**Background**

Car-body plants need a floor-standing six-axis industrial robot arm that carries spot-welding guns and large grippers between fixtures. One arm must serve fixtures on every side of it. The customer already owns the floor plates, tools and control cabinets.

**Goals**

- Hold 220 kg, with its centre 300 mm ahead of the tool face, continuously anywhere in reach.
- Put the wrist centre at least 2,300 mm from the vertical turning axis.
- Turn 180° each way about that axis.
- Joint speeds, from base to tool: 120, 105, 115, 145, 145 and 220°/s.
- Return to a taught point within ±0.2 mm.
- Bring four water and three air hoses, 16 mm outside, to the elbow.
- Cost no more than 30,000 dollars to make, without the cabinet.

**Constraints**

- 1,000 arms a year.
- No more than 1,200 kg, for the plant's hoists.
- The foot stands on a 600 x 600 mm plate. Eight M20 anchors lie at (±200, ±265) and (±265, ±200) mm, and two 20 mm pins at (167, 265) and (−167, −265). Connections may overhang the plate.
- Tools use the bolt circle, pin holes and recess of ISO 9409-1-125.
- The cabinet supplies six 200 V three-phase servo drives, 24 V for brakes and 5 V for encoders. Hose couplings are G3/4.
- Ambient temperature is 0 to 45 °C, with weld spatter and coolant drips.
- ISO 10218-1 applies. The load must stay up when power fails, and the first three joints need mechanical stops.
- The maker is a machine builder with its own foundry. It cannot grind gear flanks and has nobody to fettle edges by hand.

**Design reasoning**

**What 220 kg asks of each joint**

With 1,100 mm from shoulder to elbow, 1,250 mm from elbow to wrist, a 230 mm elbow offset and 220 mm from wrist to tool face, the payload's levers are:

- Bend axis: 220 x 9.81 x 0.52 = 1,122 N m.
- Elbow: the lever is √(1.77² + 0.23²) = 1.785 m, so 3,850 N m. With the arm's own weight I estimate 5,150 N m.
- Shoulder, leaning 80° forward: 220 x 9.81 x (1.083 + 1.785) = 6,190 N m. With the links I estimate 11,400 N m.

The shoulder stands 295 mm ahead of the turning axis. Reach is 295 + 1,083 + 1,271 = 2,649 mm.

**Decisions**

1. **A gas spring carries the shoulder.** A 35 N m motor through a ratio of 192 at about 80% efficiency gives 5,370 N m, under half the need.
   - A drive more than twice as large would be oversized for every other joint.
   - A counterweight 0.8 m behind the shoulder would weigh 8,700 / (9.81 x 0.8) = 1,100 kg, nearly the whole mass limit.
   - A nitrogen spring gives 36.9 kN on a 237 mm lever at full forward lean: 8,700 N m. Its dead centre lies 6° behind upright, so it still gives 520 N m with the arm upright. The drive then holds an estimated 5,120 N m with the forearm forward.

2. **One motor type for three joints, one reducer for two.** Shoulder and elbow need almost the same torque, so both take the 192:1 cycloidal unit. Its angular-contact bearings are also the joint's bearings. The turning axis uses the same motor. Only the shoulder's brake differs: it has 80 N m instead of 50, and makes that motor 30 mm longer. The three wrist motors are alike too. This serves the cost aim, although the turning motor is larger than its reducer can use.

3. **The turning axis is hollow.** A motor on the axis would block the cables. It stands 170 mm to the side instead and drives a hollow reducer through 24 and 112 teeth, 166:1 in all. A 120 mm way remains for the loom and seven hoses. At 120°/s the motor runs at 20 x 166 = 3,320 rpm, of its 4,000.

4. **Gears go ahead of the reducers.** Flanks stay as hardened, so the motor meshes need 0.18 mm of backlash. On the 140 mm gear radius and behind 35.6:1, that is 0.10 mm at full reach, or 0.15 with the 0.29 mm that the pilots' play allows. The same mesh after the reducer would give 3.4 mm.

5. **Wrist motors sit behind the elbow.** Three 10 kg motors at the wrist would add about 370 N m to the elbow. Leaving out the shafts would save only 100, and the elbow has 220 to spare. Three nested shafts run through the forearm instead. Each starts with a 30:48 spur pair, then:
   - Roll: ratio 101, 3,900 rpm at the motor.
   - Bend: mitre gears and ratio 101.
   - Tool: mitre gears, three spur gears in the yoke and ratio 65.

   Roll and bend are rated at 1,422 N m against 1,122 from the payload. The tool axis is rated at 770 N m, which holds 220 kg up to 357 mm off its axis. The shafts couple the wrist joints, and the controller corrects for it.

6. **Iron below, aluminium above, iron again at the wrist.** Base, turret and lower arm are ductile iron, for stiffness at low cost. Elbow housing and forearm are A356-T6, because their weight loads two joints. The wrist neck is only 88 mm outside and 68 inside at its thin end. The reducer's 2,450 N m peak gives 2,450,000 / 43,000 = 57 MPa there. That is too near aluminium's fatigue limit, so wrist body and yoke are iron.

7. **A stop that allows a full circle.** A fixed stop has width, so it would take some of the 360°. A lever on the base swings 20° each way and lets the turret's dog pass 180°. At 182° the lever presses a steel ring against a cast lug. The ring crushes and is renewed after a crash. Shoulder and elbow stop on urethane buffers.

8. **Hoses and cables share the twist over length.** A 700 mm mast at the turret's rear holds both. The loom has 650 mm along the axis: 277°/m at 180°. The hoses lie loose over 1,440 mm: 125°/m. Motor power runs in loose fine-stranded PTFE cores, which bear twist and a 45 °C bundle better than jacketed cable. No cable or hose goes on past the elbow and its motors, so nothing winds round the forearm.

9. **The tool flange is 148 mm across.** It keeps the standard's circle, threads, pin holes and 80 mm recess. This leaves 74 − 62.5 − 5 = 6.5 mm of steel outside each M10 thread.

**Making 1,000 a year**

- Large links: sand cast round cores, then milled or turned, and drilled. The milling programs chamfer the edges that a tool can reach, and a sprung blade goes through the holes to chamfer their far mouths.
- Spur gears: turned, hobbed, case hardened and ground in the bore only. The teeth are cut thinner by what they grow in the quench. Mitre teeth are milled.
- Shafts and pins: turned from 42CrMo4, except the bend shaft in the wrist, which carries its own mitre teeth and is case-hardened 16MnCr5. Bearing seats are ground.
- Brackets, panels and boxes: laser cut and bent. Small ones are tumbled, large ones brushed.
- Bought: motors with brakes and absolute encoders, reducers, gas spring, bearings, seals, buffers, clamps, connectors and couplings.

**Order of assembly**

1. Fit cable tube, stop lever and rings to the base.
2. Bolt the first reducer and centre gear into the turret, lower it on, screw it from below, close the floor cover and add motor 1.
3. Add the shoulder reducer and motor, the lower arm, the elbow housing and motor 3.
4. Bolt on the forearm with its nested shafts, then the roll reducer and flange.
5. Build and shim the wrist on a bench. Slide it onto the splines while the shafts turn freely, then add the wrist motors.
6. Pin in the gas spring empty, with the arm upright and braked, and charge it in place.
7. Fit brackets, harnesses, service box and connector panel. Grease, then master the joints with pins in their gauge holes.

The encoder board and battery come out with the connector panel. A second battery socket keeps the turn counters alive during a change.

**Check against the brief**

- 220 kg held continuously: met at rest reaching over backward, where the shoulder needs about 6,000 N m, more than its drive's 5,370. When a full load stops there, the controller sets the shoulder brake within 5 s, which then holds 6,000 / 192 = 31 N m of its 80. Slow work there is **missed**: the drive bears it for short times only. That needs a motor and reducer rated for 6,000 N m, unless the buyer agrees to turn the arm half round instead, which is still to be asked. Elsewhere to be tested: the estimates of 5,150 N m at the elbow and 5,120 at the shoulder lie only 4 to 5% under the drives' 5,370. At 0 °C a spring charged at 20 °C also pushes 7% less, which the 5,120 must still take in. The wrist has more to spare, with 1,122 N m from the payload against 1,422.
- Reach: met, 2,649 mm against 2,300.
- ±180°: met, the stop acts at 182°.
- Speeds: within the motors' 4,000 rpm; the fastest runs at about 3,900. Under full load, to be tested: lifting the payload at full reach and speed takes 5,150 x 2.0 = 10,300 W at the elbow and 5,120 x 1.83 = 9,370 W at the shoulder, each from a motor rated at 5.5 kW. Bend and roll take 1,122 x 2.53 = 2,840 W each from 2.3 kW, all before gear losses of about 20%. If the test fails, will the buyer accept slower lifts, or pay for larger motors at these joints, with drives to match?
- ±0.2 mm: to be tested.
- Hoses to the elbow: met, four water and three air of 16 mm.
- Cost: not costed. Quotes and machine hours must be added up against 30,000 dollars, and the hours against 1,000 arms a year. Shared motors and reducers, unground flanks and cast links serve it.
- Mass: met by estimate. It is specified at 1,059 kg, which is what the pieces add up to, under 1,200; the figure must be settled by weighing.
- Floor plate, anchors and pins: met, with a 600 mm square foot and all ten holes at the brief's places.
- ISO 9409-1-125: 125 mm circle, M10 threads, 10 mm pins and 80 mm recess met. The outside is 148 mm, not the standard's 160, so tools that locate on the rim won't fit.
- Supply and couplings: met, with 200 V motors, 24 V brakes, 5 V encoders and G3/4.
- 0 to 45 °C, spatter and drips: **missed** by the power cores at 45 °C; the rest is to be tested. With all six motors at rated current, the bundled 10 mm² cores carry 34 A, slightly over an estimated limit of 32.5 A. They must be 16 mm², good for 32.5 x √1.6 = 41 A, with larger connectors, as the power socket's 40 A contacts can't take them. The connectors' room in the panel, the clamps and the conduit have still to be worked out. If the conduit grows too, its bend over the elbow must widen.
- ISO 10218-1: stops and brakes are fitted, but the first joint's stop is **missed** by estimate; the rest is to be tested. That joint's ring takes 7 kJ. The load alone brings 220 x 3.16² x 2.09² / 2 = 4.8 kJ, and the arm itself an estimated 2.7 kJ more, 7.5 in all. A larger ring, with room for it on the base, has still to be worked out. A spring that has lost its gas could leave 11,400 N m on the shoulder, which is 11,400 / 192 = 59 N m on its brake. The 50 N m of the other large motors would fall short, so this brake has 80 and holds 80 x 192 = 15,360 N m before gear friction. The elbow needs 5,150 / 192 = 27 N m of its 50, the bend joint 1,122 / 162 = 7 of 14.
- No grinding of flanks: met, they stay as hardened.
- No hand fettling: **missed** in places. Some cast corners on the large castings stay square. The patterns must round them, by radii that have still to be worked out beside the seats and pads. The far mouths of the holes are chamfered by the sprung blade.

One more weak spot: the conduit over the elbow bends to about 69 mm radius at the end of travel, tighter than usual. It will wear there, so its 700 mm loop must be lengthened to suit the conduit's rated radius.

**Thin cores and square corners**

The model that follows still has the 10 mm² cores with their connectors, and the square cast corners. Both hold up its release, and so do the missed slow work over backward, the first joint's ring, the conduit's bend and the open tests, lifting speed among them.

design.py (build123d, millimetres) builds the pieces and their assembly, and ends with product, the parts list, where each made piece names the folder of its shop programs. Its other words: bodies: what moves as one, the first standing still; joins: how the copies of a body hold; joints: a tree, each at 0 in the pose drawn; loops: pins that close a linkage; couples: gears, screws, belts and cables; followers: pushed along until they touch; order: each copy with the way it comes from, and how far; show: about six seconds of the product at work; stands: false if it is held, hung or bolted down; mounted: what a wall, door or bench holds; pushed: stays until it is moved on; yearly: how many are made in a year; spec: the ratings, loads, sizes and flows of such a product; drives: what moves each axis; tools: tool points with their payload; harnesses: wires and cables with their ends, holds and runs, cut to length; tolerances: datums, sizes and fits that matter, by piece. Part 1 of 4:

FILE: design.py
"""Six-axis floor robot, 220 kg payload, with its spot-welding dress pack.

Links are drawn with x forward, y to the robot's left and z up, each about its own axis."""

import math
from collections import namedtuple
from functools import cache

from build123d import *


def up(z, x=0, y=0):
    return Plane((x, y, z), (1, 0, 0), (0, 0, 1))


def down(z, x=0, y=0):
    return Plane((x, y, z), (1, 0, 0), (0, 0, -1))


def right(y, x=0, z=0):
    return Plane((x, y, z), (1, 0, 0), (0, -1, 0))


def left(y, x=0, z=0):
    return Plane((x, y, z), (1, 0, 0), (0, 1, 0))


def front(x, y=0, z=0):
    return Plane((x, y, z), (0, 1, 0), (1, 0, 0))


def rear(x, y=0, z=0):
    return Plane((x, y, z), (0, 1, 0), (-1, 0, 0))


def polar(r, angle):
    return r * math.cos(math.radians(angle)), r * math.sin(math.radians(angle))


def radial(r, angle, y, x=0, z=0):
    """On the rim of a drum whose axis runs along y."""
    u, v = polar(r, angle)
    return Plane((x + u, y, z + v), (0, 1, 0), (u, 0, v))


def ring(pcd, count, start=0):
    return [polar(pcd / 2, start + 360 * k / count) for k in range(count)]


def groups(pcd, middles, count, step):
    return [polar(pcd / 2, middle + step * (k - (count - 1) / 2)) for middle in middles for k in range(count)]


def grid(xs, ys):
    return [(x, y) for x in xs for y in ys]


def four(x, y):
    return grid((-x, x), (-y, y))


def oblong(x0, x1, y0, y1, r=0):
    return [(x0, y0, r), (x1, y0, r), (x1, y1, r), (x0, y1, r)]


def mirrored(points):
    """A whole outline from its half above the x axis."""
    return points + [(p[0], -p[1], *p[2:]) for p in reversed(points) if p[1]]


# Outlines and profiles are lists of corners, (u, v) or (u, v, radius).
# Machined features lie on a plane that looks at the tool.
STOCK, DRAFT = 4, 1.2  # on cast faces
LEAD_IN = 0.8
EDGE_BREAK, BRUSHED_EDGE = 0.5, 0.3  # round the castings' milled faces, at their holes' far mouths and on tumbled pieces it is made, but not drawn
DRILL_POINT, JIG_POINT = 140, 118
PITCH = {3: 0.5, 4: 0.7, 5: 0.8, 6: 1, 8: 1.25, 10: 1.5, 12: 1.75, 16: 2, 20: 2.5, 24: 3}
GREASE_PITCH = 1  # M10 x 1 of DIN 71412 nipples and DIN 908 plugs
CENTRE = [(0, 0)]
Land = namedtuple("Land", "name plane d inner spigot stock", defaults=(0, 0, STOCK))  # a round face; a spigot of that height stays inside it
Undercut = namedtuple("Undercut", "name plane d")  # a round face under an overhang
Bore = namedtuple("Bore", "name plane d depth cored lead", defaults=(0, LEAD_IN))
Pad = namedtuple("Pad", "name plane length width r stock", defaults=(25, STOCK))  # a flat, pocket or keyway; the plane is its floor
Slots = namedtuple("Slots", "name plane pcd middles span width stock")
Root = namedtuple("Root", "name plane d inner r length")  # a flange's face, turned in one sweep with the fillet and the tube that stands on it
Rim = namedtuple("Rim", "name plane d")  # the broken outer edge of a turned face
Holes = namedtuple("Holes", "name plane points d depth kind counterbore pitch", defaults=("drill", None, 0))  # counterbore: diameter, height over the plane; pitch: of a fine thread
Turned = namedtuple("Turned", "start outer inner grooves recesses", defaults=((), (), ()))  # steps (diameter, to z); grooves outside and recesses inside (diameter, from z, width)
Gear = namedtuple("Gear", "module teeth z0 z1 backlash")  # backlash: off this gear's teeth
Key = namedtuple("Key", "width height depth")  # DIN 6885; depth in the shaft
Panel = namedtuple("Panel", "points holes tapped windows flanges", defaults=((), (), (), ()))  # holes (diameter, points); flanges (from, to, panel), bent up square
Sheet = namedtuple("Sheet", "thickness radius panel")

# ---- Axes
SHOULDER_X, SHOULDER_Z = 295, 580
ARM_LENGTH, ELBOW_OFFSET, FOREARM_LENGTH, FLANGE_X = 1100, 230, 1250, 220
HEADING = -90
RANGES = {1: [-180, 180], 2: [-80, 65], 3: [-80, 190], 4: [-360, 360], 5: [-128, 128], 6: [-360, 360]}  # axis 2 reads 90 as drawn
SPEEDS = {1: 120, 2: 105, 3: 115, 4: 145, 5: 145, 6: 220}

# ---- Servo motors: flange face on z = 0, shaft toward +z
Motor = namedtuple("Motor", "frame flange pilot pcd screw shaft reach key end_screw rotor stator brake cap_d cap o_ring")
MAIN_MOTOR = Motor(180, 20, 114.3, 200, 12, 35, 64, Key(10, 8, 5), 10, 104, 200, 248, 110, 290, 128)
WRIST_MOTOR = Motor(120, 12, 110, 145, 8, 22, 45, Key(6, 6, 3.5), 8, 70, 130, 170, 104, 198, 113)
SHOULDER_MOTOR = MAIN_MOTOR._replace(brake=278, cap=320)  # its longer brake also holds the arm when the gas spring is empty
MAIN_SOCKETS = [(-104, 0, -222), (-70, 0, -270)]  # mouths of the power and encoder sockets
SHOULDER_SOCKETS = [MAIN_SOCKETS[0], (-70, 0, -300)]
WRIST_SOCKETS = [(0, -24, -212), (0, 24, -212)]
SOCKET_SIZES, MAIN_SOCKET_D = [26, 18], 40
PILOT_HEIGHT, SHAFT_COLLAR = 3, 5
RUNNING, SLIP, SLIDE, LIGHT_PRESS = 0.1, 0.04, 0.01, 0.01  # on the diameter; a ball bearing (all C3) is pressed on its turning ring and slides on the other
SHIM = 0.5  # nominal; each is chosen at assembly, in steps of 0.02

# ---- Cycloidal reducers: seating face on z = 0, output toward +z, but toward -z on axis 1; profiles (radius, z)
Reducer = namedtuple("Reducer", "ratio case carrier face case_holes carrier_holes seal o_ring case_hole carrier_hole dowel")  # seal: bore, outside, width, z; holes: diameter, from z, to z
Dowel = namedtuple("Dowel", "d length point play", defaults=(RUNNING,))  # pressed in to half its length
SWIVEL = Reducer(35.6, [(180, -53), (190, -53), (190, -35), (220, -35), (220, 0), (189.98, 0), (189.98, 34), (189, 35), (170.05, 35), (170.05, 5), (158, 5), (158, -25), (170.05, -25), (170.05, -41), (180, -41)],
                 [(66, -65), (169, -65), (169.98, -64), (169.98, -25.05), (156, -25.05), (156, 5.05), (169.98, 5.05), (169.98, 35), (85.05, 35), (85.05, 16.05), (92, 16.05), (92, -0.05), (66, -0.05)],
                 -65, ring(410, 24, 7.5), groups(290, (60, 180, 300), 5, 18), (340, 360, 12, -53), 386, (12, -30, 0), (16, -65, -35), Dowel(12, 30, (145, 0), 0.2))
SWIVEL_THROUGH_HOLES, SWIVEL_FLANGE = ring(410, 24), 35  # between its tapped holes, so that it mounts from either side
MAIN = Reducer(192, [(132.55, -50), (164, -50), (164.98, -49), (164.98, 0), (197.5, 0), (197.5, 30), (165, 30), (165, 60), (145, 60), (145, 48), (132.55, 48), (132.55, 25), (122, 25), (122, -20), (132.55, -20)],
               [(28.5, -56), (132.48, -56), (132.48, -20.05), (120, -20.05), (120, 25.05), (132.48, 25.05), (132.48, 77), (131.5, 78), (0, 78), (0, 12), (28.5, 12)],
               78, ring(365, 24, 7.5), groups(215, (90, 210, 330), 6, 16), (265, 290, 12, 48), 336, (13.5, 0, 30), (16, 48, 78), Dowel(12, 30, (0, -107.5), 0.2))
ROLL = Reducer(101, [(72.05, -42), (84, -42), (84.98, -41), (84.98, 0), (112, 0), (112, 30, 3), (80, 30), (80, 22), (72.05, 22), (72.05, 12), (66, 12), (66, -26), (72.05, -26)],
               [(40.05, -40), (72, -40), (72, -26.05), (64, -26.05), (64, 12.05), (72, 12.05), (72, 32), (71, 33), (39.98, 33), (39.98, 37), (39, 38), (30, 38), (30, 28.05), (46, 28.05), (46, 11.95), (40.05, 11.95)],
               33, groups(204, (45, 135, 225, 315), 5, 12), ring(122, 12, 15), (144, 160, 8, 22), 178, (9, 0, 20), (10, 14, 33), Dowel(8, 20, (61, 0)))
BEND = Reducer(101, [(72.05, -31), (79, -31), (79, -20), (84, -20), (84.98, -19), (84.98, -14), (104, -14), (104, 0), (84.98, 0), (84.98, 36), (84, 37), (80, 37), (80, 29), (72.05, 29), (72.05, 19), (69, 19), (69, -17), (72.05, -17)],
               [(21, -32), (72, -32), (72, -17.05), (67, -17.05), (67, 19.05), (72, 19.05), (72, 41), (71, 42), (33.98, 42), (33.98, 46), (33.5, 46.5), (30, 46.5), (30, 41.95), (13.05, 41.95), (13.05, -17.95), (21, -17.95)],
               42, groups(190, (45, 135, 225, 315), 5, 10), ring(116, 12, 15), (144, 160, 8, 29), 173, (9, -14, 0), (11, -32, 42), Dowel(8, 20, (58, 0)))
TWIST = Reducer(65, [(62.05, -15), (72, -15), (72.98, -14), (72.98, 0), (94, 0), (94, 12), (72.98, 12), (72.98, 25), (72, 26), (62.05, 26), (62.05, 14), (57, 14), (57, -6), (62.05, -6)],
                [(12.05, -19), (52, -19), (52, -15), (62, -15), (62, -6.05), (55, -6.05), (55, 14.05), (62, 14.05), (62, 35), (61, 36), (19.98, 36), (19.98, 39), (19, 40), (0, 40), (0, 20.05), (16, 20.05), (16, 7.95), (12.05, 7.95)],
                36, groups(174, (45, 135, 225, 315), 4, 10), ring(100, 12, 15), (124, 146, 8, 27), 152, (6.6, 0, 12), (8, 17, 36), Dowel(8, 20, (50, 0)))
# Grease crosses a reducer through its discs and bearings; the ways through the carriers (diameter, places), open to the discs' room
DRAIN_RADIUS, DRAIN_ANGLE, DRAIN_RING = 145, 120, 16
SWIVEL_WAYS, MAIN_WAYS, BEND_WAYS = (12, [polar(DRAIN_RADIUS, DRAIN_ANGLE)]), (12, ring(92, 3, 30)), (6, ring(53, 3))
# An anvil reaches the axis 6 input shaft through the carrier's centre while its mitre gear is pressed on; a plug, DIN 906 M20 x 1.5, then shuts the way
CENTRE_WAY, CENTRE_PLUG_LENGTH = (20, 20, 40), 10  # diameter, from z, to z
DIAGONALS = (45, 135, 225, 315)
PILOT_PLAY = 0.02  # puts the large pilots well inside H7
O_RING_CORD, O_RING_GROOVE = 2, (2.8, 1.55)
SWIVEL_INPUT = [(67, 0), (90, 0), (90, 16), (85, 16), (85, 36), (98, 36), (98, 43), (74.98, 43), (74.98, 50), (74, 51), (67, 51)]
DRAW_BOLT_Z = -1
MAIN_INPUT = [(17.5, -85), (28, -85), (28, 9), (27, 10), (9, 10), (9, DRAW_BOLT_Z), (5.5, DRAW_BOLT_Z), (5.5, -24), (17.5, -24)]
ROLL_INPUT = [(31.52, -69), (32.5, -70), (38.5, -70), (40, -66), (40, 12), (44, 12), (44, 28), (26, 28), (26, -19), (31.52, -19)]
BEND_INPUT = [(0, -30), (19, -30), (19, -19), (13, -19), (13, 43), (23, 43), (23, 47), (20.005, 47), (20.005, 62), (14.01, 62), (14.01, 79), (13.5, 79.5), (0, 79.5)]
TWIST_INPUT = Turned(-40.8, [(16, -25), (17 + LIGHT_PRESS, -20), (24, 8), (28, 20)], (), [(12.2, -33.8, 8.8)])


def dowel_hole(plane, dowel, depth=None):
    """The pilot centres and the dowel only clocks, so its free end has play."""
    return Holes("dowel hole", plane, [dowel.point], dowel.d + dowel.play, depth or dowel.length / 2 + 1)


def dowel_seat(plane, dowel):
    return Holes("dowel seat, H7", plane, [dowel.point], dowel.d, dowel.length / 2, "ream")


def gauge_hole(plane, depth=8):
    """One of two across a joint, which stand parallel at the axis's zero and then take the mastering gauge's pins."""
    return Holes("gauge hole, H7", plane, CENTRE, 6, depth, "jig ream")


def grease_way(name, plane, points, depth, counterbore=None):
    return Holes(name, plane, points, 10, depth, "tap", counterbore, GREASE_PITCH)


def main_reducer_seat(seat):
    """The motor's pilot is bored through from the reducer's side, so that the two run in line."""
    return [Bore("reducer pilot", seat, 330 + PILOT_PLAY, 51, 322), Bore("motor pilot", seat.offset(-59), MAIN_MOTOR.pilot, 36, 106, 0), Holes("reducer screws", seat, MAIN.case_holes, 12, 28, "tap")]


def motor_seat(name, plane, motor, cored=0):
    """Without a cored hole, the pilot is there already and gets only its lead-in."""
    return [Bore(f"{name} pilot", plane, motor.pilot, PILOT_HEIGHT + 1 if cored else LEAD_IN, cored), Holes(f"{name} screws", plane, ring(motor.pcd, 4, 45), motor.screw, 1.75 * motor.screw, "tap")]


# ---- Base
BASE_HALF, FOOT_Z, BASE_UNDER = 300, 35, 12
SWIVEL_Z = 195
CARRIER_Z, DECK_UNDER = SWIVEL_Z + SWIVEL.face, 100
FOOT_QUARTER = [(268, 105, 40), (BASE_HALF, 135, 15), (BASE_HALF, 278, 8), (278, BASE_HALF, 8), (135, BASE_HALF, 15), (105, 268, 40)]
SOLE = [(296, 139, 10), (296, 276, 8), (276, 296, 8), (139, 296, 10), (112, 262, 10), (262, 112, 10)]
BARREL = [(0, 20), (265, 20), (264, 36), (250, 38, 11), (246, 164), (0, 164)]
BASE_DISH = [(0, 136), (176, 136), (180, 124, 4), (229, 124, 5), (231, 160), (253, 160), (255, 200), (0, 200)]
BARREL_ROOM = [(0, -20), (234, -20), (231, 104, 16), (180, 104), (172, DECK_UNDER - STOCK), (105, DECK_UNDER - STOCK), (61, 114), (61, 136), (58, 170), (0, 170)]
PANEL_X, PANEL_Z, REAR_TOP = -470, 94, 176
REAR_HOUSING = mirrored([(-170, 160), (-300, 160, 12), (-345, 252, 20), (PANEL_X - STOCK, 252)])
REAR_ROOM = mirrored([(-262, 146, 12), (-308, 146, 20), (-353, 237, 12), (PANEL_X + 16, 237, 8)])
SIDE_Y, SIDE_Z = -305, 88
LEVER_X, LEVER_Z, ROOF_UNDER = -430, 184, 152
ANCHOR_GRIP, ANCHOR_DEPTH = FOOT_Z - 2, 24  # the soles lie this far over the bolts' tips
ANCHOR_HOLES = Holes("anchor bolt holes", up(ANCHOR_GRIP), four(200, 265) + four(265, 200), 23, 36, "drill", (40, 6))
EYE_SHANK, EYE_SEAT = 36, 40  # DIN 580 M24
EYE_HOLES = Holes("lifting eye threads", up(EYE_SEAT), four(265, 265), 24, EYE_SEAT + 7, "tap", (58, 6))
DECK_HOLES = Holes("carrier screws", down(DECK_UNDER), SWIVEL.carrier_holes, 17.5, 38)
FLOOR_HOLES = Holes("floor cover screws", down(BASE_UNDER), [(249, 0), (0, -249)] + grid((-462,), (-150, 150)) + grid((-85, 85), (250,)), 6, 12, "tap")
PANEL_HOLES = Holes("panel screws", rear(PANEL_X, 0, PANEL_Z), grid((-232, -80, 80, 232), (-68, 68)), 6, 10, "tap")
SIDE_HOLES = Holes("service box screws", right(SIDE_Y, 0, SIDE_Z), four(122, 45), 8, 15, "tap")
# The axis 1 stop: the turret's dog swings the lever aside, and beyond 182 degrees flattens a steel ring between it and a lug.
# The ring yields at 190 kN and takes 7 kJ before it is shut, 10 degrees further on; it is renewed after a crash
LEVER_SWING, LEVER_HALF, LEVER_THICK = 20, 22, 25
RING_D, RING_BORE, RING_HEIGHT, RING_REACH, LUG_ANGLE = 80, 36, 26, 124, 28
RING_SPOT = Vector(RING_REACH, LEVER_HALF + RING_D / 2).rotate(Axis.Z, LEVER_SWING)
RING_SEATS = [Plane((LEVER_X + RING_SPOT.X, side * RING_SPOT.Y, LEVER_Z), (*polar(1, side * (90 + LUG_ANGLE)), 0), (0, 0, 1)) for side in (-1, 1)]  # x looks at the lug
RING_SCREW = [polar((RING_D + RING_BORE) / 4, 45)]  # where the ring bends least
LEVER_BORE = Bore("lever pin seat", up(LEVER_Z, LEVER_X), 40, LEVER_Z - ROOF_UNDER + 2)
DRAIN_Z = 113
DRAIN_PLANE = Plane((*polar(248, DRAIN_ANGLE), DRAIN_Z), (0, 0, 1), (*polar(1, DRAIN_ANGLE), 0))
DRAIN_HOLES = [Holes("grease drain", DRAIN_PLANE, CENTRE, 14, 12, "tap", pitch=1.5), Holes("drain way", DRAIN_PLANE, CENTRE, 10, 109, "jig drill"), Holes("drain well", up(CARRIER_Z), SWIVEL_WAYS[1], 9, 17)]
TUNNEL_TOP, ENTRY_X, ENTRY_Z = 96, -266, 114  # loom and hoses enter under these two walls
ENTRY_HOLES = [Holes("entry bracket screws", plane, grid((-30, 30), (0,)), 8, 15, "tap") for plane in (rear(ENTRY_X, 0, ENTRY_Z), right(SIDE_Y, 0, ENTRY_Z))]
EARTH_HOLE = Holes("earth stud", down(ROOF_UNDER, -400, 70), CENTRE, 6, 12, "tap")
BASE_GATE_X = 200  # on the left side
BASE_CUTS = [
    *[Pad("sole", down(0, x, y), 215, 215) for x, y in four(204, 204)], Pad("gate stub", down(FOOT_Z + 1, BASE_GATE_X, BASE_HALF + 11), 84, 24, 10, 25),
    Land("screw land", down(DECK_UNDER), 340, 240), DECK_HOLES, dowel_hole(DECK_HOLES.plane, SWIVEL.dowel, DECK_HOLES.depth), FLOOR_HOLES, EARTH_HOLE,
    Holes("locating holes, H7", down(0), [(167, -265), (-167, 265)], 20, 38, "ream"),
    Bore("carrier seat", up(CARRIER_Z + 6), 340 + PILOT_PLAY, 6, 122), Bore("tube flange seat", up(CARRIER_Z), 146, 4, 122, 0), Bore("cable way", up(CARRIER_Z - 4), 126, 16, 122, 0),
    *[Pad("lug face", seat.shift_origin(seat.from_local_coords((RING_D / 2 - 12, 0))), 24, 120, 10, RING_HEIGHT + 2) for seat in RING_SEATS],
    *[Pad("lever pad", seat.shift_origin(seat.from_local_coords((RING_D / 2 - 78, side * 45))), 156, 240, 10) for side, seat in zip((-1, 1), RING_SEATS)],
    LEVER_BORE, *[Holes("ring screw", seat, RING_SCREW, 6, 12, "tap") for seat in RING_SEATS], ANCHOR_HOLES, EYE_HOLES, *DRAIN_HOLES,
    PANEL_HOLES, SIDE_HOLES, *ENTRY_HOLES, gauge_hole(front(247, 0, 147))]
TUBE_RING_Z = CARRIER_Z + 8
CABLE_TUBE = Turned(CARRIER_Z - 4, [(145.7, CARRIER_Z - 0.2), (131.9, CARRIER_Z + 16), (130, 300)], [[(64, CARRIER_Z - 4), (60, CARRIER_Z), (60, 297), (63, 300)]],
                    [(132 - 2 * O_RING_GROOVE[1], TUBE_RING_Z - O_RING_GROOVE[0] / 2, O_RING_GROOVE[0])])
LEVER = Sheet(LEVER_THICK, 0, Panel(mirrored([(178, LEVER_HALF, 5), (70, LEVER_HALF, 60), (24, 38, 30), (-38, 38, 37)]), [(44.4, CENTRE)]))
LEVER_PIN = Turned(ROOF_UNDER - LEVER_Z + 1, [(LEVER_BORE.d + 0.06, 0), (44, LEVER_THICK + 1), (56, LEVER_THICK + 5)])
STOP_RING = Turned(0, [(RING_D, RING_HEIGHT)], [(RING_BORE, RING_HEIGHT)])
RING_HOLE = Holes("screw hole", up(RING_HEIGHT - 6), RING_SCREW, 6.6, RING_HEIGHT - 5, "drill", (11, 6))

# ---- Turret
DISC = [(0, 166), (245, 166, 3), (247, 213, 4), (262, 215, 4), (262, 243, 10), (192, 248, 12), (176, 282, 16), (94, 286, 4), (92, 296, 2), (0, 296)]
DISC_ROOM = [(0, 130), (224, 130), (226, 166), (225, SWIVEL_Z - STOCK), (186, SWIVEL_Z - STOCK), (186, 232), (158, 232, 5), (154, 268, 8), (68, 268), (68, 320), (0, 320)]
MOTOR_1_Y, MOTOR_1_Z, TUBE_SEAL_Z = 170, 312, 270
SHOULDER_Y, MOTOR_GAP = -38, 90  # the reducer's seat, and from there to the motor's
SHOULDER_PARTING = -8
SHOULDER_DRUM = [(0, STOCK), (226, STOCK), (227, STOCK - 1), (228, SHOULDER_Y - SHOULDER_PARTING), (226, -135, 14), (204, -135, 6), (200, -42, 6), (186, -42, 6), (178, -MOTOR_GAP + 2, 14), (136, -MOTOR_GAP + 2), (132, -MOTOR_GAP - STOCK), (0, -MOTOR_GAP - STOCK)]
REDUCER_ROOM = [(0, 40), (161, 40), (161, -51), (140, -51), (138, -59, 4), (53, -59), (53, -110), (0, -110)]
UPRIGHT = [(225, 92, 238, -82, 118), (270, 94, 268, -50, 108), (330, 96, 318, -37, 98), (420, 90, 350, -35, 92), (560, 76, 350, -34, 88)]  # z, x from and to, y from and to
UPRIGHT_FLOOR, REAR_WALL_X, WINDOW_Y = 300, 130, 44  # left of the core's window, a rear wall takes the pull of the reaching arm
UPRIGHT_ROOM = [(250, UPRIGHT_FLOOR, 14), (282, 340, 14), (190, 368, 100)]
PLINTH, PLINTH_Z = oblong(70, 125, 62, 130, 12), 270  # joins the upright's rear corner to the boss of motor 1
STOP_RADIUS, STOP_Y, STOP_ANGLES, DOG_ANGLE, DOG_D = 268, -4, (-41, 122), 48, 56  # the dog meets a buffer 3 degrees beyond each end of axis 2
BUFFER_D, BUFFER_HEIGHT = 55, 22
SPRING_Y, CLEVIS = -245, polar(285, 15)
ANCHOR_X, ANCHOR_Z = -150, 410  # the gas spring's dead centre lies 6 degrees behind upright, so that it bears part of the level forearm too
SHELF_Y, SHELF_Z, MAST_Z = -305, 260, 288
SWIVEL_DOG = mirrored([(300, 15, 6), (256, 24, 20), (234, 46)])


def buffer_seat(radius, angle, way, y, x=0, z=0):
    nx, nz = polar(way, angle + 90)
    return Plane(radial(radius, angle, y, x, z).origin, (0, 1, 0), (nx, 0, nz)).offset(-BUFFER_HEIGHT)


def buffer_hole(seat):
    return Holes("buffer thread", seat, CENTRE, 12, 20, "tap")


BUFFER_SEATS = [buffer_seat(STOP_RADIUS, angle, way, STOP_Y, SHOULDER_X, SHOULDER_Z) for angle, way in zip(STOP_ANGLES, (1, -1))]
GAUGE_ANGLE = -16
SHOULDER_GAUGE = gauge_hole(radial(234, GAUGE_ANGLE, 8, SHOULDER_X, SHOULDER_Z))
TURRET_SLANTED = [*map(buffer_hole, BUFFER_SEATS), SHOULDER_GAUGE]
SHOULDER_SEAT = right(SHOULDER_Y, SHOULDER_X, SHOULDER_Z)
MOTOR_2_SEAT = left(SHOULDER_Y + MOTOR_GAP, SHOULDER_X, SHOULDER_Z)
TURRET_HOLES = Holes("reducer screws", up(240), [SWIVEL.case_holes[k] for k in range(3, 22) if k not in (5, 6, 16)], 13.5, 50, "drill", (20, 78))
# Under the shoulder, motor 1 and the shelf, the ring's screws go in from below
UNDER_HOLES = Holes("lower reducer screws", down(SWIVEL_Z), [SWIVEL_THROUGH_HOLES[k] for k in (-6, -3, -2, -1, 0, 1, 2, 8)], 12, 23, "tap")
SHELF_HOLES = Holes("anchor screws", up(SHELF_Z, ANCHOR_X, SPRING_Y), four(66, 40), 16, 28, "tap")
MAST_HOLES = Holes("mast screws", up(MAST_Z, -135, 62), grid((-22, 22), (0,)), 8, 12, "tap")
STAY_HOLES = Holes("stay screws", up(SHELF_Z, -232, -120), grid((0,), (-22, 22)), 8, 15, "tap")
SWITCH_RADIUS, SWITCH_ANGLE, SWITCH_NOSE, SWITCH_HEIGHT = 269, -75, 33, 32
SWITCH_HOLES = Holes("switch screws", SHOULDER_SEAT.shift_origin(SHOULDER_SEAT.from_local_coords(polar(SWITCH_RADIUS, SWITCH_ANGLE))), grid((-18, 18), (0,)), 5, 10, "tap")
TURRET_NIPPLES = [grease_way("axis 1 grease inlet and vent", up(280), [(40, -130), (-60, -125)], 16, (20, 10)), grease_way("axis 2 grease inlet", MOTOR_2_SEAT, [(0, 112)], 35)]
TURRET_CUTS = [
    Land("reducer face", down(SWIVEL_Z), 446, 346), Bore("reducer pilot", down(SWIVEL_Z), 380 + PILOT_PLAY, 37, 372),
    Bore("seal seat", down(TUBE_SEAL_Z - 2), 160, 14, 136, 0), Bore("datum bore", down(TUBE_SEAL_Z + 12), 142, 16, 136, 0), UNDER_HOLES,
    Pad("motor 1 face", up(MOTOR_1_Z, 0, MOTOR_1_Y + 25), 210, 160, 10), Pad("motor 1 face, inner strip", up(MOTOR_1_Z, -28, 98), 154, 60, 10),
    Undercut("motor 1 face, under the shoulder", up(MOTOR_1_Z, 41, 123), 125), *motor_seat("motor 1", up(MOTOR_1_Z, 0, MOTOR_1_Y), MAIN_MOTOR, 76),
    Pad("anchor shelf", SHELF_HOLES.plane, 200, 140), Pad("mast pad", MAST_HOLES.plane, 79, 70, 10), Pad("stay pad", STAY_HOLES.plane, 70, 100, 10),
    TURRET_HOLES, SHELF_HOLES, MAST_HOLES, STAY_HOLES, TURRET_NIPPLES[0],
    Land("shoulder face", SHOULDER_SEAT, 464, 316), *main_reducer_seat(SHOULDER_SEAT),
    Pad("switch pad", SWITCH_HOLES.plane, 90, 80), SWITCH_HOLES, Holes("fork bracket thread", right(-303, 40, 240), CENTRE, 16, 28, "tap", (30, 4)),
    Land("motor 2 face", MOTOR_2_SEAT, 280, 70), *motor_seat("motor 2", MOTOR_2_SEAT, MAIN_MOTOR), TURRET_NIPPLES[1], gauge_hole(front(246, 0, 177))]

# ---- Axis 1 gears
# The flanks stay as hardened, and are tumbled smooth: the teeth are cut thinner by what they grow in the quench, and the backlash takes up its scatter.
MOTOR_BACKLASH, BACKLASH, SPLINE_PLAY = 0.09, 0.06, 0.03  # off each gear's teeth: at the motors, in the wrist, and on sliding splines
CENTRE_TEETH, SWIVEL_TEETH = Gear(2.5, 112, 0, 20, MOTOR_BACKLASH), Gear(2.5, 24, 52, 77, MOTOR_BACKLASH)
CENTRE_GEAR_Z = SWIVEL_Z + 43
CENTRE_GEAR = Turned(0, [(285, 20)], [(150, 10), (240, 20)])
CENTRE_HOLES = Holes("hub screws", up(10), ring(176, 8), 6.6, 12)
SWIVEL_PINION = Turned(SHAFT_COLLAR, [(52, 52), (65, 77)], [(MAIN_MOTOR.shaft, 65), (44, 77)])

# ---- Gas spring, mostly
PIN_D, PIN_CORE, EYE_D, EYE_WIDTH, CLEVIS_GAP, CLEVIS_HALF = 35, 28, 68, 43, 48, 60
SPRING_LINE = (SHOULDER_X + CLEVIS[0] - ANCHOR_X, SHOULDER_Z + CLEVIS[1] - ANCHOR_Z)
SPRING_LENGTH, SPRING_ANGLE = math.hypot(*SPRING_LINE), math.degrees(math.atan2(SPRING_LINE[1], SPRING_LINE[0]))
SPRING_ENDS = (765, 537)  # eye to eye; the arm uses 761 to 572, meets its buffer at 560, and would have it flat at 540
SPRING_TUBE = [(0, 28), (20, 28), (20, 76), (47.5, 76, 8), (47.5, 488, 4), (22.55, 488), (22.55, 453), (38, 453), (38, 195), (32, 195), (32, 100), (0, 100)]
SPRING_ROD = [(0, 28), (20, 28), (20, 46), (22.5, 48), (22.5, 312), (37.95, 312), (37.95, 342), (0, 342)]
CHARGING_VALVE = right(-44, 0, 92)
SPRING_PIN = Turned(-2 * CLEVIS_HALF + 4, [(PIN_D - SLIP, 0), (80, 8)])
PIN_HOLES = Holes("flange screws", up(8), ring(60, 6), 6.6, 10)
ANCHOR_HEIGHT = ANCHOR_Z - SHELF_Z
ANCHOR_SCREWS = Holes("foot screws", up(24), SHELF_HOLES.points, 17.5, 28, "drill", (28, 6))


def pin_seat(plane):
    return [Land("pin flange face", plane, 104), Bore("pin bore", plane, PIN_D, 2 * CLEVIS_HALF + 9, PIN_CORE), Holes("pin screws", plane, PIN_HOLES.points, 6, 13, "tap")]


ANCHOR_CUTS = [Pad("foot", down(0), 200, 150, stock=STOCK + 1), ANCHOR_SCREWS, *pin_seat(right(-CLEVIS_HALF, 0, ANCHOR_HEIGHT))]

# ---- Lower arm
ELBOW_Y = -135  # the axis 3 reducer's seat
FOOT_FACE, HEAD_FACE, HUB_WALL = SHOULDER_Y - MAIN.face, ELBOW_Y - MAIN.face, 26
ARM_WALL = 11
ARM_ROWS = [  # z, rear, front, inner side, outer side
    (10, -200, 216, -46, -312), (120, -160, 222, -46, -314), (230, -108, 224, -48, -316), (340, -82, 219, -64, -319), (450, -78, 209, -98, -322), (560, -78, 199, -132, -325),
    (670, -78, 189, -154, -327), (780, -78, 179, -164, -327), (890, -86, 169, -168, -325), (1000, -114, 159, -170, -319), (1110, -138, 149, -170, -311)]
ARM_CORNERS = (16, 16, 42, 52)  # radii: rear inner, front inner, front outer, rear outer
ARM_FOOT = [(0, 41), (222, 41, 3), (222, 118, 50), (178, 158, 16), (156, 158, 6), (150, -FOOT_FACE + HUB_WALL + STOCK), (0, -FOOT_FACE + HUB_WALL + STOCK)]
HUB_ROOM, HUB_RING = 14, 128  # old grease gathers in each hub, inside an O-ring, and leaves by its plug
FOOT_ROOM = [(0, 20), (206, 20), (204, 106, 24), (128, 106), (127, -FOOT_FACE - STOCK), (59, -FOOT_FACE - STOCK), (57, HUB_ROOM - FOOT_FACE, 4), (0, HUB_ROOM - FOOT_FACE)]
FOOT_CUP = [(0, 146), (150, 146), (156, 159), (0, 159)]
ARM_HEAD = [(0, 200), (158, 200, 3), (156, 318, 9), (0, 318)]
HEAD_ROOM = [(0, 140), (227, 140), (196, 200, 10), (128, 200), (127, -HEAD_FACE - STOCK), (59, -HEAD_FACE - STOCK), (57, HUB_ROOM - HEAD_FACE, 4), (0, HUB_ROOM - HEAD_FACE)]
HEAD_CUP = [(0, -HEAD_FACE + HUB_WALL + STOCK), (136, -HEAD_FACE + HUB_WALL + STOCK), (141, 340), (0, 340)]
SPRING_RELIEF = [(-260, 403), (250, 146, 16), (250, -60), (-260, -60)]
RELIEF_Y, RELIEF_FILLET = -150, 50  # the box runs into the foot by a wide fillet, which the gas spring clears
HORN = [(84, 120, 332, -307, -180), (140, 120, 300, -308, -172), (200, 120, 262, -309, -158), (270, 120, 232, -309, -138), (350, 120, 206, -306, -124)]  # z, x from and to, y from and to
CLEVIS_SLOT = [(150, 180), (CLEVIS[0] + 50, CLEVIS[1] + 26, 36), (CLEVIS[0] + 34, CLEVIS[1] - 40), (CLEVIS[0] + 52, CLEVIS[1] - 64), (150, -10)]
ARM_WINDOWS = [(52, 770, 76, 77), (62, 600, 76, 124)]  # x, z, width, height
CORE_HOLE = left(-110, 70, 360)  # in the inner wall, for the third print of the body core
DOG_AXIS = left(0, *polar(STOP_RADIUS, DOG_ANGLE))
DOG_ROOM = [(0, -64), (21, -64), (15, -52, 10), (13, 10, 8), (0, 10)]  # the body core hollows the stop dog, which then freezes with the wall
BRACKET_X, BRACKET_Y, BRACKET_HEIGHTS = 66, -328, (400, 890)
BRACKET_HOLES = [Holes("bracket screws", right(BRACKET_Y, BRACKET_X, z), four(20, 46), 8, 12, "tap") for z in BRACKET_HEIGHTS]
FOOT_HOLES = Holes("foot screws", right(FOOT_FACE - HUB_WALL), MAIN.carrier_holes, 17.5, 32)
HEAD_HOLES = Holes("head screws", right(HEAD_FACE - HUB_WALL, 0, ARM_LENGTH), MAIN.carrier_holes, 17.5, 32)
HUB_OUTLETS = [grease_way("grease outlet", holes.plane.offset(1), [(0, 42)], 18, (20, 5)) for holes in (FOOT_HOLES, HEAD_HOLES)]
# Two screw heads on pads of the foot's rim, as wide as the limit switch's standard target, pass it at 4 mm; shims set the gap.
# It opens about 1 degree beyond each end of axis 2, ahead of the buffer, and stays open while that is squeezed
TRIP_RADIUS, TRIP_HEAD, TRIP_BEYOND = 224, 8, 5
TRIP_HOLES = [Holes("trip screw", radial(TRIP_RADIUS, SWITCH_ANGLE - limit - math.copysign(TRIP_BEYOND, limit), SHOULDER_Y - SWITCH_HEIGHT / 2), CENTRE, 12, 22, "tap") for limit in RANGES[2]]
# The elbow's stop pin meets a buffer squarely, one degree beyond each end of axis 3
ELBOW_STOP_RADIUS, ELBOW_STOP_ANGLE, ELBOW_STOP_Y = 260, 46, -174
ELBOW_BUFFER_SEATS = [buffer_seat(ELBOW_STOP_RADIUS, ELBOW_STOP_ANGLE + limit - 6.5 * way, way, ELBOW_STOP_Y, 0, ARM_LENGTH) for limit, way in zip(RANGES[3], (1, -1))]
ARM_SLANTED = [*TRIP_HOLES, *map(buffer_hole, ELBOW_BUFFER_SEATS), gauge_hole(radial(ARM_FOOT[1][0], GAUGE_ANGLE, -60)), gauge_hole(rear(-ARM_HEAD[1][0], -214, ARM_LENGTH))]
RIM_HOLES = Holes("accessory threads", right(-ARM_HEAD[-1][1] - 3, 0, ARM_LENGTH), ring(294, 4, 45), 6, 12, "tap")
ZERO_SCALE, HEAD_SCALE = (30, 14, 1), front(160, -214, ARM_LENGTH - 14)
CLEVIS_SEAT = right(SPRING_Y - CLEVIS_HALF, *CLEVIS)
ARM_CUTS = [
    Bore("shoulder carrier seat", left(FOOT_FACE + 10), 265 + PILOT_PLAY, 10, 116), Bore("elbow carrier seat", left(HEAD_FACE + 13, 0, ARM_LENGTH), 265 + PILOT_PLAY, 13, 116),
    Land("foot screw land", FOOT_HOLES.plane, 290, 110), FOOT_HOLES, Land("head screw land", HEAD_HOLES.plane, 264, 110), HEAD_HOLES, RIM_HOLES, *HUB_OUTLETS,
    *[dowel_hole(holes.plane, MAIN.dowel, holes.depth) for holes in (FOOT_HOLES, HEAD_HOLES)],
    *[Pad("bracket pad", holes.plane, 116, 150, 25, 6) for holes in BRACKET_HOLES], *BRACKET_HOLES, *pin_seat(CLEVIS_SEAT)]

# ---- Elbow housing
ELBOW_SEAT, MOTOR_3_SEAT = right(ELBOW_Y), left(ELBOW_Y + MOTOR_GAP)
ELBOW_DRUM = [(0, STOCK), (204, STOCK), (205, -36, 10), (176, -70, 16), (122, -80, 6), (118, -MOTOR_GAP - STOCK), (0, -MOTOR_GAP - STOCK)]
DRUM_FILLET = 20  # where the gear case's rear wall pulls on the drum
CASE_REAR, CASE_FRONT, JUNCTION_X, JUNCTION_Y = 120, 255, 276, -16
WHEEL_TEETH, PINION_TEETH, TRANSFER_MODULE, WHEEL_WIDTH = 48, 30, 2, 16
TRANSFER_CENTRES = TRANSFER_MODULE * (WHEEL_TEETH + PINION_TEETH) / 2
MOTOR_ANGLES, WHEEL_X = {4: 142, 5: 38, 6: -70}, {4: 196, 5: 176, 6: 156}
MOTOR_SPOTS = {axis: (polar(TRANSFER_CENTRES, angle)[0], ELBOW_OFFSET + polar(TRANSFER_CENTRES, angle)[1]) for axis, angle in MOTOR_ANGLES.items()}
ELBOW_WEB = [(40, -190), (262, -160, 20), (262, -60), (40, -60)]
FOREARM_SEAT = front(CASE_FRONT, 0, ELBOW_OFFSET)
FOREARM_BOLTS, FOREARM_DOWEL = ring(208, 12, 15), Dowel(8, 20, (104, 0))
GEAR_ROOM = oblong(-108, 108, 106, 324, 30)
JUNCTION_HOLES = Holes("cover screws", front(JUNCTION_X, JUNCTION_Y), four(98, 76), 6, 12, "tap")  # the box behind is left empty for the tool's wiring
ELBOW_BRACKET_HOLES = Holes("bracket screws", right(ELBOW_Y, 165, 255), [(-22, 55), (23, 55), (23, 13)], 8, 13, "tap")
STOP_SOCKET = Bore("stop socket", right(ELBOW_Y, *polar(ELBOW_STOP_RADIUS, ELBOW_STOP_ANGLE)), 50, 56, 42)
STOP_THREAD = Holes("stop thread", STOP_SOCKET.plane.offset(-STOP_SOCKET.depth), CENTRE, 10, 18, "tap")
STOP_PIN = Turned(0, [(STOP_SOCKET.d - SLIP, 126)], [(11, 105), (18, 126)])
ELBOW_NIPPLES = [grease_way("gear case grease inlet", up(340, 178), CENTRE, 21, (20, 6)), grease_way("axis 3 grease inlet", MOTOR_3_SEAT, [(0, 104)], 35)]
CASE_OUTLET = grease_way("gear case outlet", left(126, 180, 156), CENTRE, 22, (20, 6))
INNER_SEAT = Bore("inner shaft bearing seat", front(153, 0, ELBOW_OFFSET), 35 + SLIDE, 9, 0, 1.5)
ELBOW_GAUGE = gauge_hole(rear(-ELBOW_DRUM[2][0], -122))
ELBOW_CUTS = [
    Land("reducer face", ELBOW_SEAT, 420, 316), Pad("bracket pad", right(ELBOW_Y, 172, 235), 130, 220), *main_reducer_seat(ELBOW_SEAT), ELBOW_BRACKET_HOLES, STOP_SOCKET, STOP_THREAD,
    Land("motor 3 face", MOTOR_3_SEAT, 244, 70), *motor_seat("motor 3", MOTOR_3_SEAT, MAIN_MOTOR), ELBOW_NIPPLES[1], CASE_OUTLET,
    Land("forearm face", FOREARM_SEAT, 244, 104), Bore("forearm pilot", FOREARM_SEAT, 120, 30, 112), INNER_SEAT,
    Bore("inner ring relief", front(144, 0, ELBOW_OFFSET), 29, 2, 0, 0), Pad("cover face", JUNCTION_HOLES.plane, 250, 205), JUNCTION_HOLES,
    Holes("forearm screws", FOREARM_SEAT, FOREARM_BOLTS, 12, 28, "tap"), dowel_seat(FOREARM_SEAT, FOREARM_DOWEL),
    Pad("upper motor face", rear(CASE_REAR, 0, MOTOR_SPOTS[4][1]), 270, 138), Pad("lower motor face", rear(CASE_REAR, *MOTOR_SPOTS[6]), 136, 136),
    *[cut for axis, spot in MOTOR_SPOTS.items() for cut in motor_seat(f"motor {axis}", rear(CASE_REAR, *spot), WRIST_MOTOR, 70)],
    ELBOW_NIPPLES[0], Holes("accessory threads", up(360, 226), grid((0,), (-30, 30)), 8, 14, "tap", (16, 4))]

# ---- Forearm: about its own axis, z forward from the elbow
COLLAR_X, ROOT_THICK, SPIGOT_END = 960, 30, CASE_FRONT - 12
ROOT_D, COLLAR_D = 234, 226
FLANGE_END = CASE_FRONT + ROOT_THICK + STOCK
FOREARM = [(0, SPIGOT_END - STOCK), (64, SPIGOT_END - STOCK), (64, CASE_FRONT - STOCK, 3), (ROOT_D / 2, CASE_FRONT - STOCK), (ROOT_D / 2, FLANGE_END, 3), (87, FLANGE_END, 8), (81, 330, 200), (78, 440, 400),
           (76, 884, 60), (COLLAR_D / 2, 926, 16), (COLLAR_D / 2, COLLAR_X + STOCK), (0, COLLAR_X + STOCK)]
WALL_Z, INPUT_SEAL = 903, (80, 100, 10)  # a cast wall and a lip seal close the axis 4 reducer's grease room
FOREARM_ROOM = [(0, 200), (39, 200), (39, 279), (62, 299, 20), (69, 440, 400), (67, 887, 10), (44, 887), (44, WALL_Z), (72, WALL_Z, 5), (81, 917), (81, 1010), (0, 1010)]
FOREARM_PADS = (420, 620)
COLLAR_SCALE = rear(-110.8, 0, 20)  # a flat on the axis 4 reducer's case
FOREARM_HOLES = Holes("flange screws", down(CASE_FRONT), FOREARM_BOLTS, 13.5, ROOT_THICK + 1)
COLLAR_HOLES, COLLAR_DOWEL = Holes("collar screws", up(COLLAR_X), ROLL.case_holes, 8, 22, "tap"), Dowel(8, 20, (102, 0), 0.2)
COLLAR_NIPPLES = [grease_way("axis 4 grease way", plane, CENTRE, 32) for plane in (front(106, 0, 910), rear(-106, 0, 910))]
FOREARM_REAR = [Land("spigot end", down(SPIGOT_END), 140, 74), Land("rear flange", down(CASE_FRONT), 240, 120 - PILOT_PLAY, 12), Bore("outer shaft bearing seat", down(SPIGOT_END), 85 + SLIDE, 10, 78),
                Root("screw land and fillet", up(CASE_FRONT + ROOT_THICK), 240, 164, 10, 50), Rim("rear flange", down(CASE_FRONT), ROOT_D), Rim("screw land", up(CASE_FRONT + ROOT_THICK), ROOT_D)]
FOREARM_FRONT = [Land("collar face", up(COLLAR_X), 234, 156), Rim("collar face", up(COLLAR_X), COLLAR_D), Bore("reducer pilot", up(COLLAR_X), 170, 43, 162), Bore("input seal seat", up(WALL_Z), *INPUT_SEAL[1:], 88)]
RETAINER_HOLES = Holes("bearing retainer screws", down(SPIGOT_END), ring(98, 3), 5, 12, "tap")
FOREARM_DRILLING = [FOREARM_HOLES, dowel_hole(FOREARM_HOLES.plane, FOREARM_DOWEL), COLLAR_HOLES, dowel_seat(COLLAR_HOLES.plane, COLLAR_DOWEL)._replace(kind="jig ream"),
                    RETAINER_HOLES, *COLLAR_NIPPLES, gauge_hole(rear(-COLLAR_D / 2, 0, 950)),
                    *[Holes("accessory threads", left(92, 0, z), grid((-28, 28), (0,)), 8, 12, "tap") for z in FOREARM_PADS]]

# ---- Wrist drive shafts and transfer gears
FLAT_KEY, MITRE_KEY = Key(8, 5, 3), Key(8, 7, 4)
WHEEL_KEYS = {4: FLAT_KEY, 5: FLAT_KEY, 6: WRIST_MOTOR.key}
WHEEL_BORES, SHRINKS = {4: 63, 5: 42, 6: 20}, {4: 0.04, 5: 0.025, 6: 0.012}  # at 150 degrees the bores open by 0.09, 0.06 and 0.03
WHEEL_SEATS = {axis: bore + SHRINKS[axis] for axis, bore in WHEEL_BORES.items()}
KEY_LENGTH = 14
SHAFTS = {4: Turned(196, [(62, 208), (WHEEL_SEATS[4], 228), (65 + LIGHT_PRESS, SPIGOT_END + 10), (68, 888), (WHEEL_BORES[4], 940)], [(55 + SLIP, 202), (52, 940)]),  # relieved over the thin bearing
          5: Turned(176, [(WHEEL_SEATS[5], WHEEL_X[4]), (45 + LIGHT_PRESS, 202), (47, 997)], [(31, 997)], (), [(35, 964, 9)]),
          6: Turned(144, [(17 + LIGHT_PRESS, 154), (WHEEL_SEATS[6], 172), (22, 970)], [(0, 926), (13, 970)], (), [(17, 935, 12)])}  # floats 1 mm, up to the twist shaft's shoulder
SHAFT_KEYS = {4: [218, 925], 5: [184], 6: [164]}
SHAFT_SPLINES = {5: Gear(0.8, 40, 971, 997, 0), 6: Gear(0.8, 18, 946, 970, 0)}  # the broach runs out into a recess
# Rings on the two inner shafts run clear, and keep them within 0.5 mm of the axis while forearm and wrist go on.
GUIDE_RINGS = {5: Turned(0, [(51, 12)], [(47 + SLIP, 12)]), 6: Turned(0, [(30, 12)], [(22 + SLIP, 12)])}
GUIDE_PLACES = {5: [920], 6: [230, 900]}
WHEEL_GEAR = Gear(TRANSFER_MODULE, WHEEL_TEETH, 0, WHEEL_WIDTH, MOTOR_BACKLASH)
WHEEL_RIM, ROLL_HUB = (TRANSFER_MODULE * (WHEEL_TEETH + 2), WHEEL_WIDTH), (76, 32)

BEND_HUB = (50, WHEEL_X[4] - WHEEL_X[5])  # holds the 6709's inner ring against the middle shaft's shoulder
WHEELS = {axis: Turned(0, steps, [(WHEEL_BORES[axis], steps[-1][1])]) for axis, steps in {4: [WHEEL_RIM, ROLL_HUB], 5: [WHEEL_RIM, BEND_HUB], 6: [WHEEL_RIM]}.items()}
PINION_GEARS = {axis: Gear(TRANSFER_MODULE, PINION_TEETH, x - CASE_REAR - 1, x - CASE_REAR + WHEEL_WIDTH + 1, MOTOR_BACKLASH) for axis, x in WHEEL_X.items()}
PINION_SEAT = 46  # where the end screw's washer bears
PINIONS = {axis: Turned(SHAFT_COLLAR, [(44, gear.z0), (TRANSFER_MODULE * (PINION_TEETH + 2), gear.z1)], [(WRIST_MOTOR.shaft, PINION_SEAT), (33, gear.z1)]) for axis, gear in PINION_GEARS.items()}

# ---- Mitre gears: apex on the origin, body toward -z
MITRE_MODULE, SMALL_MITRE_TEETH, LARGE_MITRE_TEETH = 2.5, 17, 24
SMALL_CONE = [(18.5, -24), (23, -19.5), (17.7, -15)]
LARGE_CONE = [(27, -33), (31.75, -28.25), (27, -24)]
SMALL_MITRE = Turned(SHIM - 36, [(24, -24), SMALL_CONE], [(17, -22.2), (13, -15)])
LARGE_MITRE = Turned(-42, [(46, -33), LARGE_CONE], [(28, -24)])
# The splines' noses are pointed, and enter in turn: the twist shaft's pilot, its teeth, then the bend shaft's.
BEND_SHAFT = Turned(-275, [[(14.8, -275), (16.8, -272)], (33.6, -226), (40 + LIGHT_PRESS, -45), (48, -33), LARGE_CONE], [(26 + SLIDE, -269.8), (22, -43), (30 + SLIDE, -26), (39, -24)],
                    [(29.8, -242, 10), (37.5, -221.85, 1.85)])
TWIST_SHAFT = Turned(-320, [[(3, -320), (6, -315), (6, -313), (8, -310)], (16, -279), (17 + LIGHT_PRESS, -270), (20, -43), (17 + LIGHT_PRESS, -31), (16, -15.2)], (),
                     [(12.2, -288, 8.8), (16.2, -276.1, 1.1), (12.2, -31, 8.8)])
BEND_SPLINE, TWIST_SPLINE = Gear(0.8, 40, -275, -242, SPLINE_PLAY), Gear(0.8, 18, -313, -288, SPLINE_PLAY)
NECK_BEARINGS = (-220, -60)  # the rear one locates, between a shim and a wave spring; the front one floats
NECK_SPACER = Turned(-202, [(46, -60)], [(40.2, -60)])
WAVE_SPRING = (71, 79, 3)  # bore, outside, fitted height; drawn without its waves


def hub_spline(z0, z1):
    """The axis 6 gears sit on the end of a journal, and on a spline without play."""
    return TWIST_SPLINE._replace(z0=z0, z1=z1, backlash=0)


MITRE_SPLINE, INPUT_SPLINE = hub_spline(-22.2, -15), hub_spline(-41, -33.8)

# ---- Roll flange, in the axis 4 reducer's frame: it comes off for the lip seal behind it
ROLL_TOP, NECK_BOLTS, NECK_DOWEL = 65, groups(176, DIAGONALS, 4, 17), Dowel(8, 20, (88, 0))
ROLL_FLANGE = Turned(ROLL.face, [(208, ROLL_TOP), (80 - SLIP, ROLL_TOP + 5 - SHIM)], [(80, ROLL.face + 6), (71, ROLL_TOP + 5 - SHIM)])
ROLL_FLANGE_HOLES = Holes("carrier screws", up(ROLL_TOP - 12), ROLL.carrier_holes, 11, 22, "drill", (17, 12))
ROLL_FLANGE_CUTS = [ROLL_FLANGE_HOLES, Holes("neck screws", up(ROLL_TOP), NECK_BOLTS, 10, 23, "tap"), dowel_hole(up(ROLL_TOP), ROLL.dowel, 34), dowel_seat(up(ROLL_TOP), NECK_DOWEL)]

# ---- Wrist body: about the wrist centre
NECK_X = COLLAR_X + ROLL_TOP - FOREARM_LENGTH
BEND_Y = -104  # the axis 5 reducer's seat
NECK = [(0, NECK_X - 5), (104, NECK_X - 5), (104, -201, 2), (76, -201, 5), (50, -178, 20), (44, -70), (44, 0), (0, 0)]
WRIST_HEAD = [(0, -66), (74, -66), (74, -47, 3), (53, -44.5, 5), (52, 62), (0, 62)]
FLANGE_THICK, NECK_FOOT_D = 20, 157
NECK_HOLES = Holes("flange screws", rear(NECK_X), NECK_BOLTS, 11, FLANGE_THICK + 1)
WRIST_FACE = right(BEND_Y + BEND.face)
SUPPORT_Y, SUPPORT_DEPTH, SUPPORT_SEAL = 58, 20, (50, 72, 7)  # the seal runs on the cartridge, outside the bearing
WRIST_NIPPLE = grease_way("grease inlet", up(48), CENTRE, 20)  # over the mitre gears
NECK_CUTS = [Land("flange face", rear(NECK_X), 216, 54, stock=5), Land("screw land", front(NECK_X + FLANGE_THICK), 216, NECK_FOOT_D, stock=6),
             Rim("flange face", rear(NECK_X), 2 * NECK[1][0]), Rim("screw land", front(NECK_X + FLANGE_THICK), 2 * NECK[1][0]), Rim("neck's foot", front(NECK[2][1]), NECK_FOOT_D),
             Bore("rear bearing seat", rear(NECK_X), 80 + SLIDE, 26, 59), Bore("front bearing seat", rear(NECK_X + 26), 68 + SLIDE, 155, 59), Bore("mitre room", rear(-44), 65, 29, 59, 0)]
WRIST_CUTS = [
    Land("carrier face", WRIST_FACE, 158, 50), Bore("input bearing seat", WRIST_FACE, 68 + SLIDE, 20.3, 60), Bore("cross bore", WRIST_FACE.offset(-20.3), 66, 90, 60, 0),
    Holes("carrier screws", WRIST_FACE, BEND.carrier_holes, 10, 20.5, "tap"), dowel_hole(WRIST_FACE, BEND.dowel),
    Land("support face", left(SUPPORT_Y), 120), Bore("support bearing and seal seat", left(SUPPORT_Y), 72 - LIGHT_PRESS, SUPPORT_DEPTH, 60)]
WRIST_DRILLING = [NECK_HOLES, dowel_hole(NECK_HOLES.plane, NECK_DOWEL), WRIST_NIPPLE, gauge_hole(right(-104, NECK_X + 10)), gauge_hole(up(53, 0, 32))]

# ---- Yoke, dome and flange
TWIST_X, CROSS_X, CHEEK_Y, POCKET_Y = 160, 104, 102, 72
YOKE_RING = [(0, -BEND_Y + 2 * STOCK), (114, -BEND_Y + 2 * STOCK), (114, 84, 20), (108, 58), (0, 58)]
YOKE_BRIDGE = mirrored([(150, 70), (118, 70, 10), (62, 0, 12)])
YOKE_BRIDGE_END = mirrored([*YOKE_BRIDGE[:2], (80, 22.5), (79, 0)])  # clears the wrist body's flange
YOKE_FLANGE = [(0, 136), (94, 136, 10), (94, TWIST_X + 2 * STOCK), (0, TWIST_X + 2 * STOCK)]
CHEEK_FRONT = [(158.5, -74, 10), (155.5, 74, 10)]
LEFT_CHEEK, RIGHT_CHEEK = [*CHEEK_FRONT, (-70, 70, 68), (-70, -70, 68)], [*CHEEK_FRONT, (40, 74, 10), (40, -74, 10)]
CARTRIDGE = Turned(36, [[(24, 36), (25 - SLIDE / 2, 37.2)], (50 - SLIDE, POCKET_Y), (72, 78)], [(35 + SLIDE, 46), (31, 65.8), (35 + SLIDE, 78)])
CARTRIDGE_HOLES = Holes("flange screws", up(78), groups(61, (90, 270), 2, 60), 5.5, 8)
JACKING_HOLES = Holes("jacking threads", up(78), ring(61, 2), 5, 8, "tap")
CROSS_SHAFT = Turned(15.2, [(16, 31), (17 + LIGHT_PRESS, 46), (20, 66), (17 + LIGHT_PRESS, 81), (16, 96.8)], (), [(12.2, 22.2, 8.8), (12.2, 81, 8.8)])
CROSS_BEARINGS, CROSS_SPLINES = (36, 66), [hub_spline(15, 22.2), hub_spline(89.8, 97)]
CHEEK_TEETH = Gear(2, 26, 85, 97, BACKLASH)
CHEEK_GEAR = Turned(76, [(24, 85), (56, 97)], [(17, 89.8), (13, 97)])
# Both mesh forces add on the idler: it runs on a double-row bearing, between a shoulder and a circlip
IDLER_SEAT, IDLER_WIDTH = 82, 15.9
IDLER_TOP = IDLER_SEAT + IDLER_WIDTH
IDLER_GEAR = Turned(80, [(44, 85), (56, 97), (44, 102)], [(31, IDLER_SEAT), (35 - 2 * LIGHT_PRESS, 102)], (), [(37, IDLER_TOP, 1.6)])
IDLER_PIN = Turned(POCKET_Y - 2, [(30 - SLIDE, 79), (20, IDLER_SEAT), (15 - SLIDE, IDLER_TOP - 0.2)])
COVER_HALF, COVER_HEIGHT = 54, 14
COVER_REACH = CROSS_X / 2 + COVER_HALF
COVER_BOLTS = [(side * (CROSS_X / 2 + polar(45.5, a)[0]), polar(45.5, a)[1]) for side in (-1, 1) for a in (-90, -30, 30, 90)]
COVER_HOLES = Holes("cover screws", up(8), COVER_BOLTS, 5.5, 12, "drill", (10, 8))
COVER_CUTS = [Pad("sealing face", down(0), 240, 135), COVER_HOLES]
YOKE_PLUGS = grease_way("axis 6 grease plugs", right(-98, 138), grid((0,), (-43, 43)), 12, (20, 4))
YOKE_CUTS = [
    Pad("cover face", left(CHEEK_Y, CROSS_X / 2), 240, 140), Pad("gear pocket", left(POCKET_Y, CROSS_X / 2), CROSS_X + 74, 74, 37, CHEEK_Y - POCKET_Y),
    Bore("rear cartridge seat", left(POCKET_Y), 50, 12), Bore("front cartridge seat", left(POCKET_Y, CROSS_X), 50, 98, 42),
    *[Holes("cartridge screws", left(POCKET_Y, x), CARTRIDGE_HOLES.points, 5, 12, "tap") for x in (0, CROSS_X)],
    Bore("idler seat", left(POCKET_Y, CROSS_X / 2), 30, 2, 0, 0), Holes("idler screw", left(IDLER_PIN.start, CROSS_X / 2), CENTRE, 6, 10, "tap"),
    Holes("cover screws", left(CHEEK_Y, CROSS_X / 2), COVER_BOLTS, 5, 10, "tap"),
    Land("axis 5 reducer face", right(BEND_Y), 236, 136, stock=5), Bore("axis 5 reducer pilot", right(BEND_Y), 170, 39, 162), Holes("dome screws", right(BEND_Y), BEND.case_holes, 8, 18, "tap"),
    YOKE_PLUGS, Holes("axis 6 grease ways", YOKE_PLUGS.plane, YOKE_PLUGS.points, 8, 76), Holes("accessory threads", right(-99, 140), grid((0,), (-14, 14)), 5, 8, "tap", (8, 3)),
    Land("axis 6 reducer face", front(TWIST_X), 200, 100, stock=5), Bore("axis 6 reducer pilot", front(TWIST_X), 146, 16, 108), Bore("input gear way", front(138), 49, 24, 0, 0),
    Holes("nose screws", front(TWIST_X), TWIST.case_holes, 6, 13, "tap")]
YOKE_GAUGE = gauge_hole(up(72, 0, 80))
DOME_RIM, DOME_EDGE, DOME_TOP = 114, 23, 58  # z from the reducer's seat outward
DOME_ROOM = [(0, -10), (102, -10), (101, 10), (82, 10), (81, 33, 2), (73, 35.5, 4), (30, 46, 60), (0, 46)]
DOME_HOLES = Holes("dome screws", up(24), BEND.case_holes, 9, 12)
DOME_NIPPLE = grease_way("grease outlet", up(DOME_TOP - 3), CENTRE, 13, (20, 5))
DOME_CUTS = [Land("rim", down(1), 270, 170), Bore("flange room", down(1), 210, 13, 160, 0), Bore("pilot", down(14), 170, 7, 160),
             Slots("screw pockets", up(24), 190, DIAGONALS, 40, 16, 18), DOME_HOLES, DOME_NIPPLE, Holes("jacking threads", up(26), ring(190, 2, 82), 8, 15, "tap", (12, 14))]
FLANGE_D, NOSE_FLOOR, NOSE_GAP = 148, 37, 1  # the tool flange's head turns in a recess of the nose ring, ahead of the lip seal's shoulder
NOSE_RING = Turned(12, [(188, 26), (160, 47)], [(146, 35), (141, NOSE_FLOOR), (FLANGE_D + 2 * NOSE_GAP, 47)])
NOSE_HOLES = Holes("nose screws", up(18), TWIST.case_holes, 6.6, 8)
NOSE_CUTS = [Slots("screw pockets", up(18), 178, DIAGONALS, 30, 16, 8), NOSE_HOLES]
FLANGE_TOP = FLANGE_X - TWIST_X
TOOL_FLANGE = Turned(TWIST.face, [(138, NOSE_FLOOR + NOSE_GAP), (FLANGE_D, FLANGE_TOP)], [(40, FLANGE_TOP - 8), (80, FLANGE_TOP)])  # circle, threads and recess of ISO 9409-1-125, on a slimmer outside
NOSE_GAUGE, FLANGE_GAUGE = (gauge_hole(Plane((*polar(r, 255), z), (0, 0, 1), (*polar(1, 255), 0)), depth) for r, z, depth in ((80, 41, 6), (FLANGE_D / 2, 54, 5)))
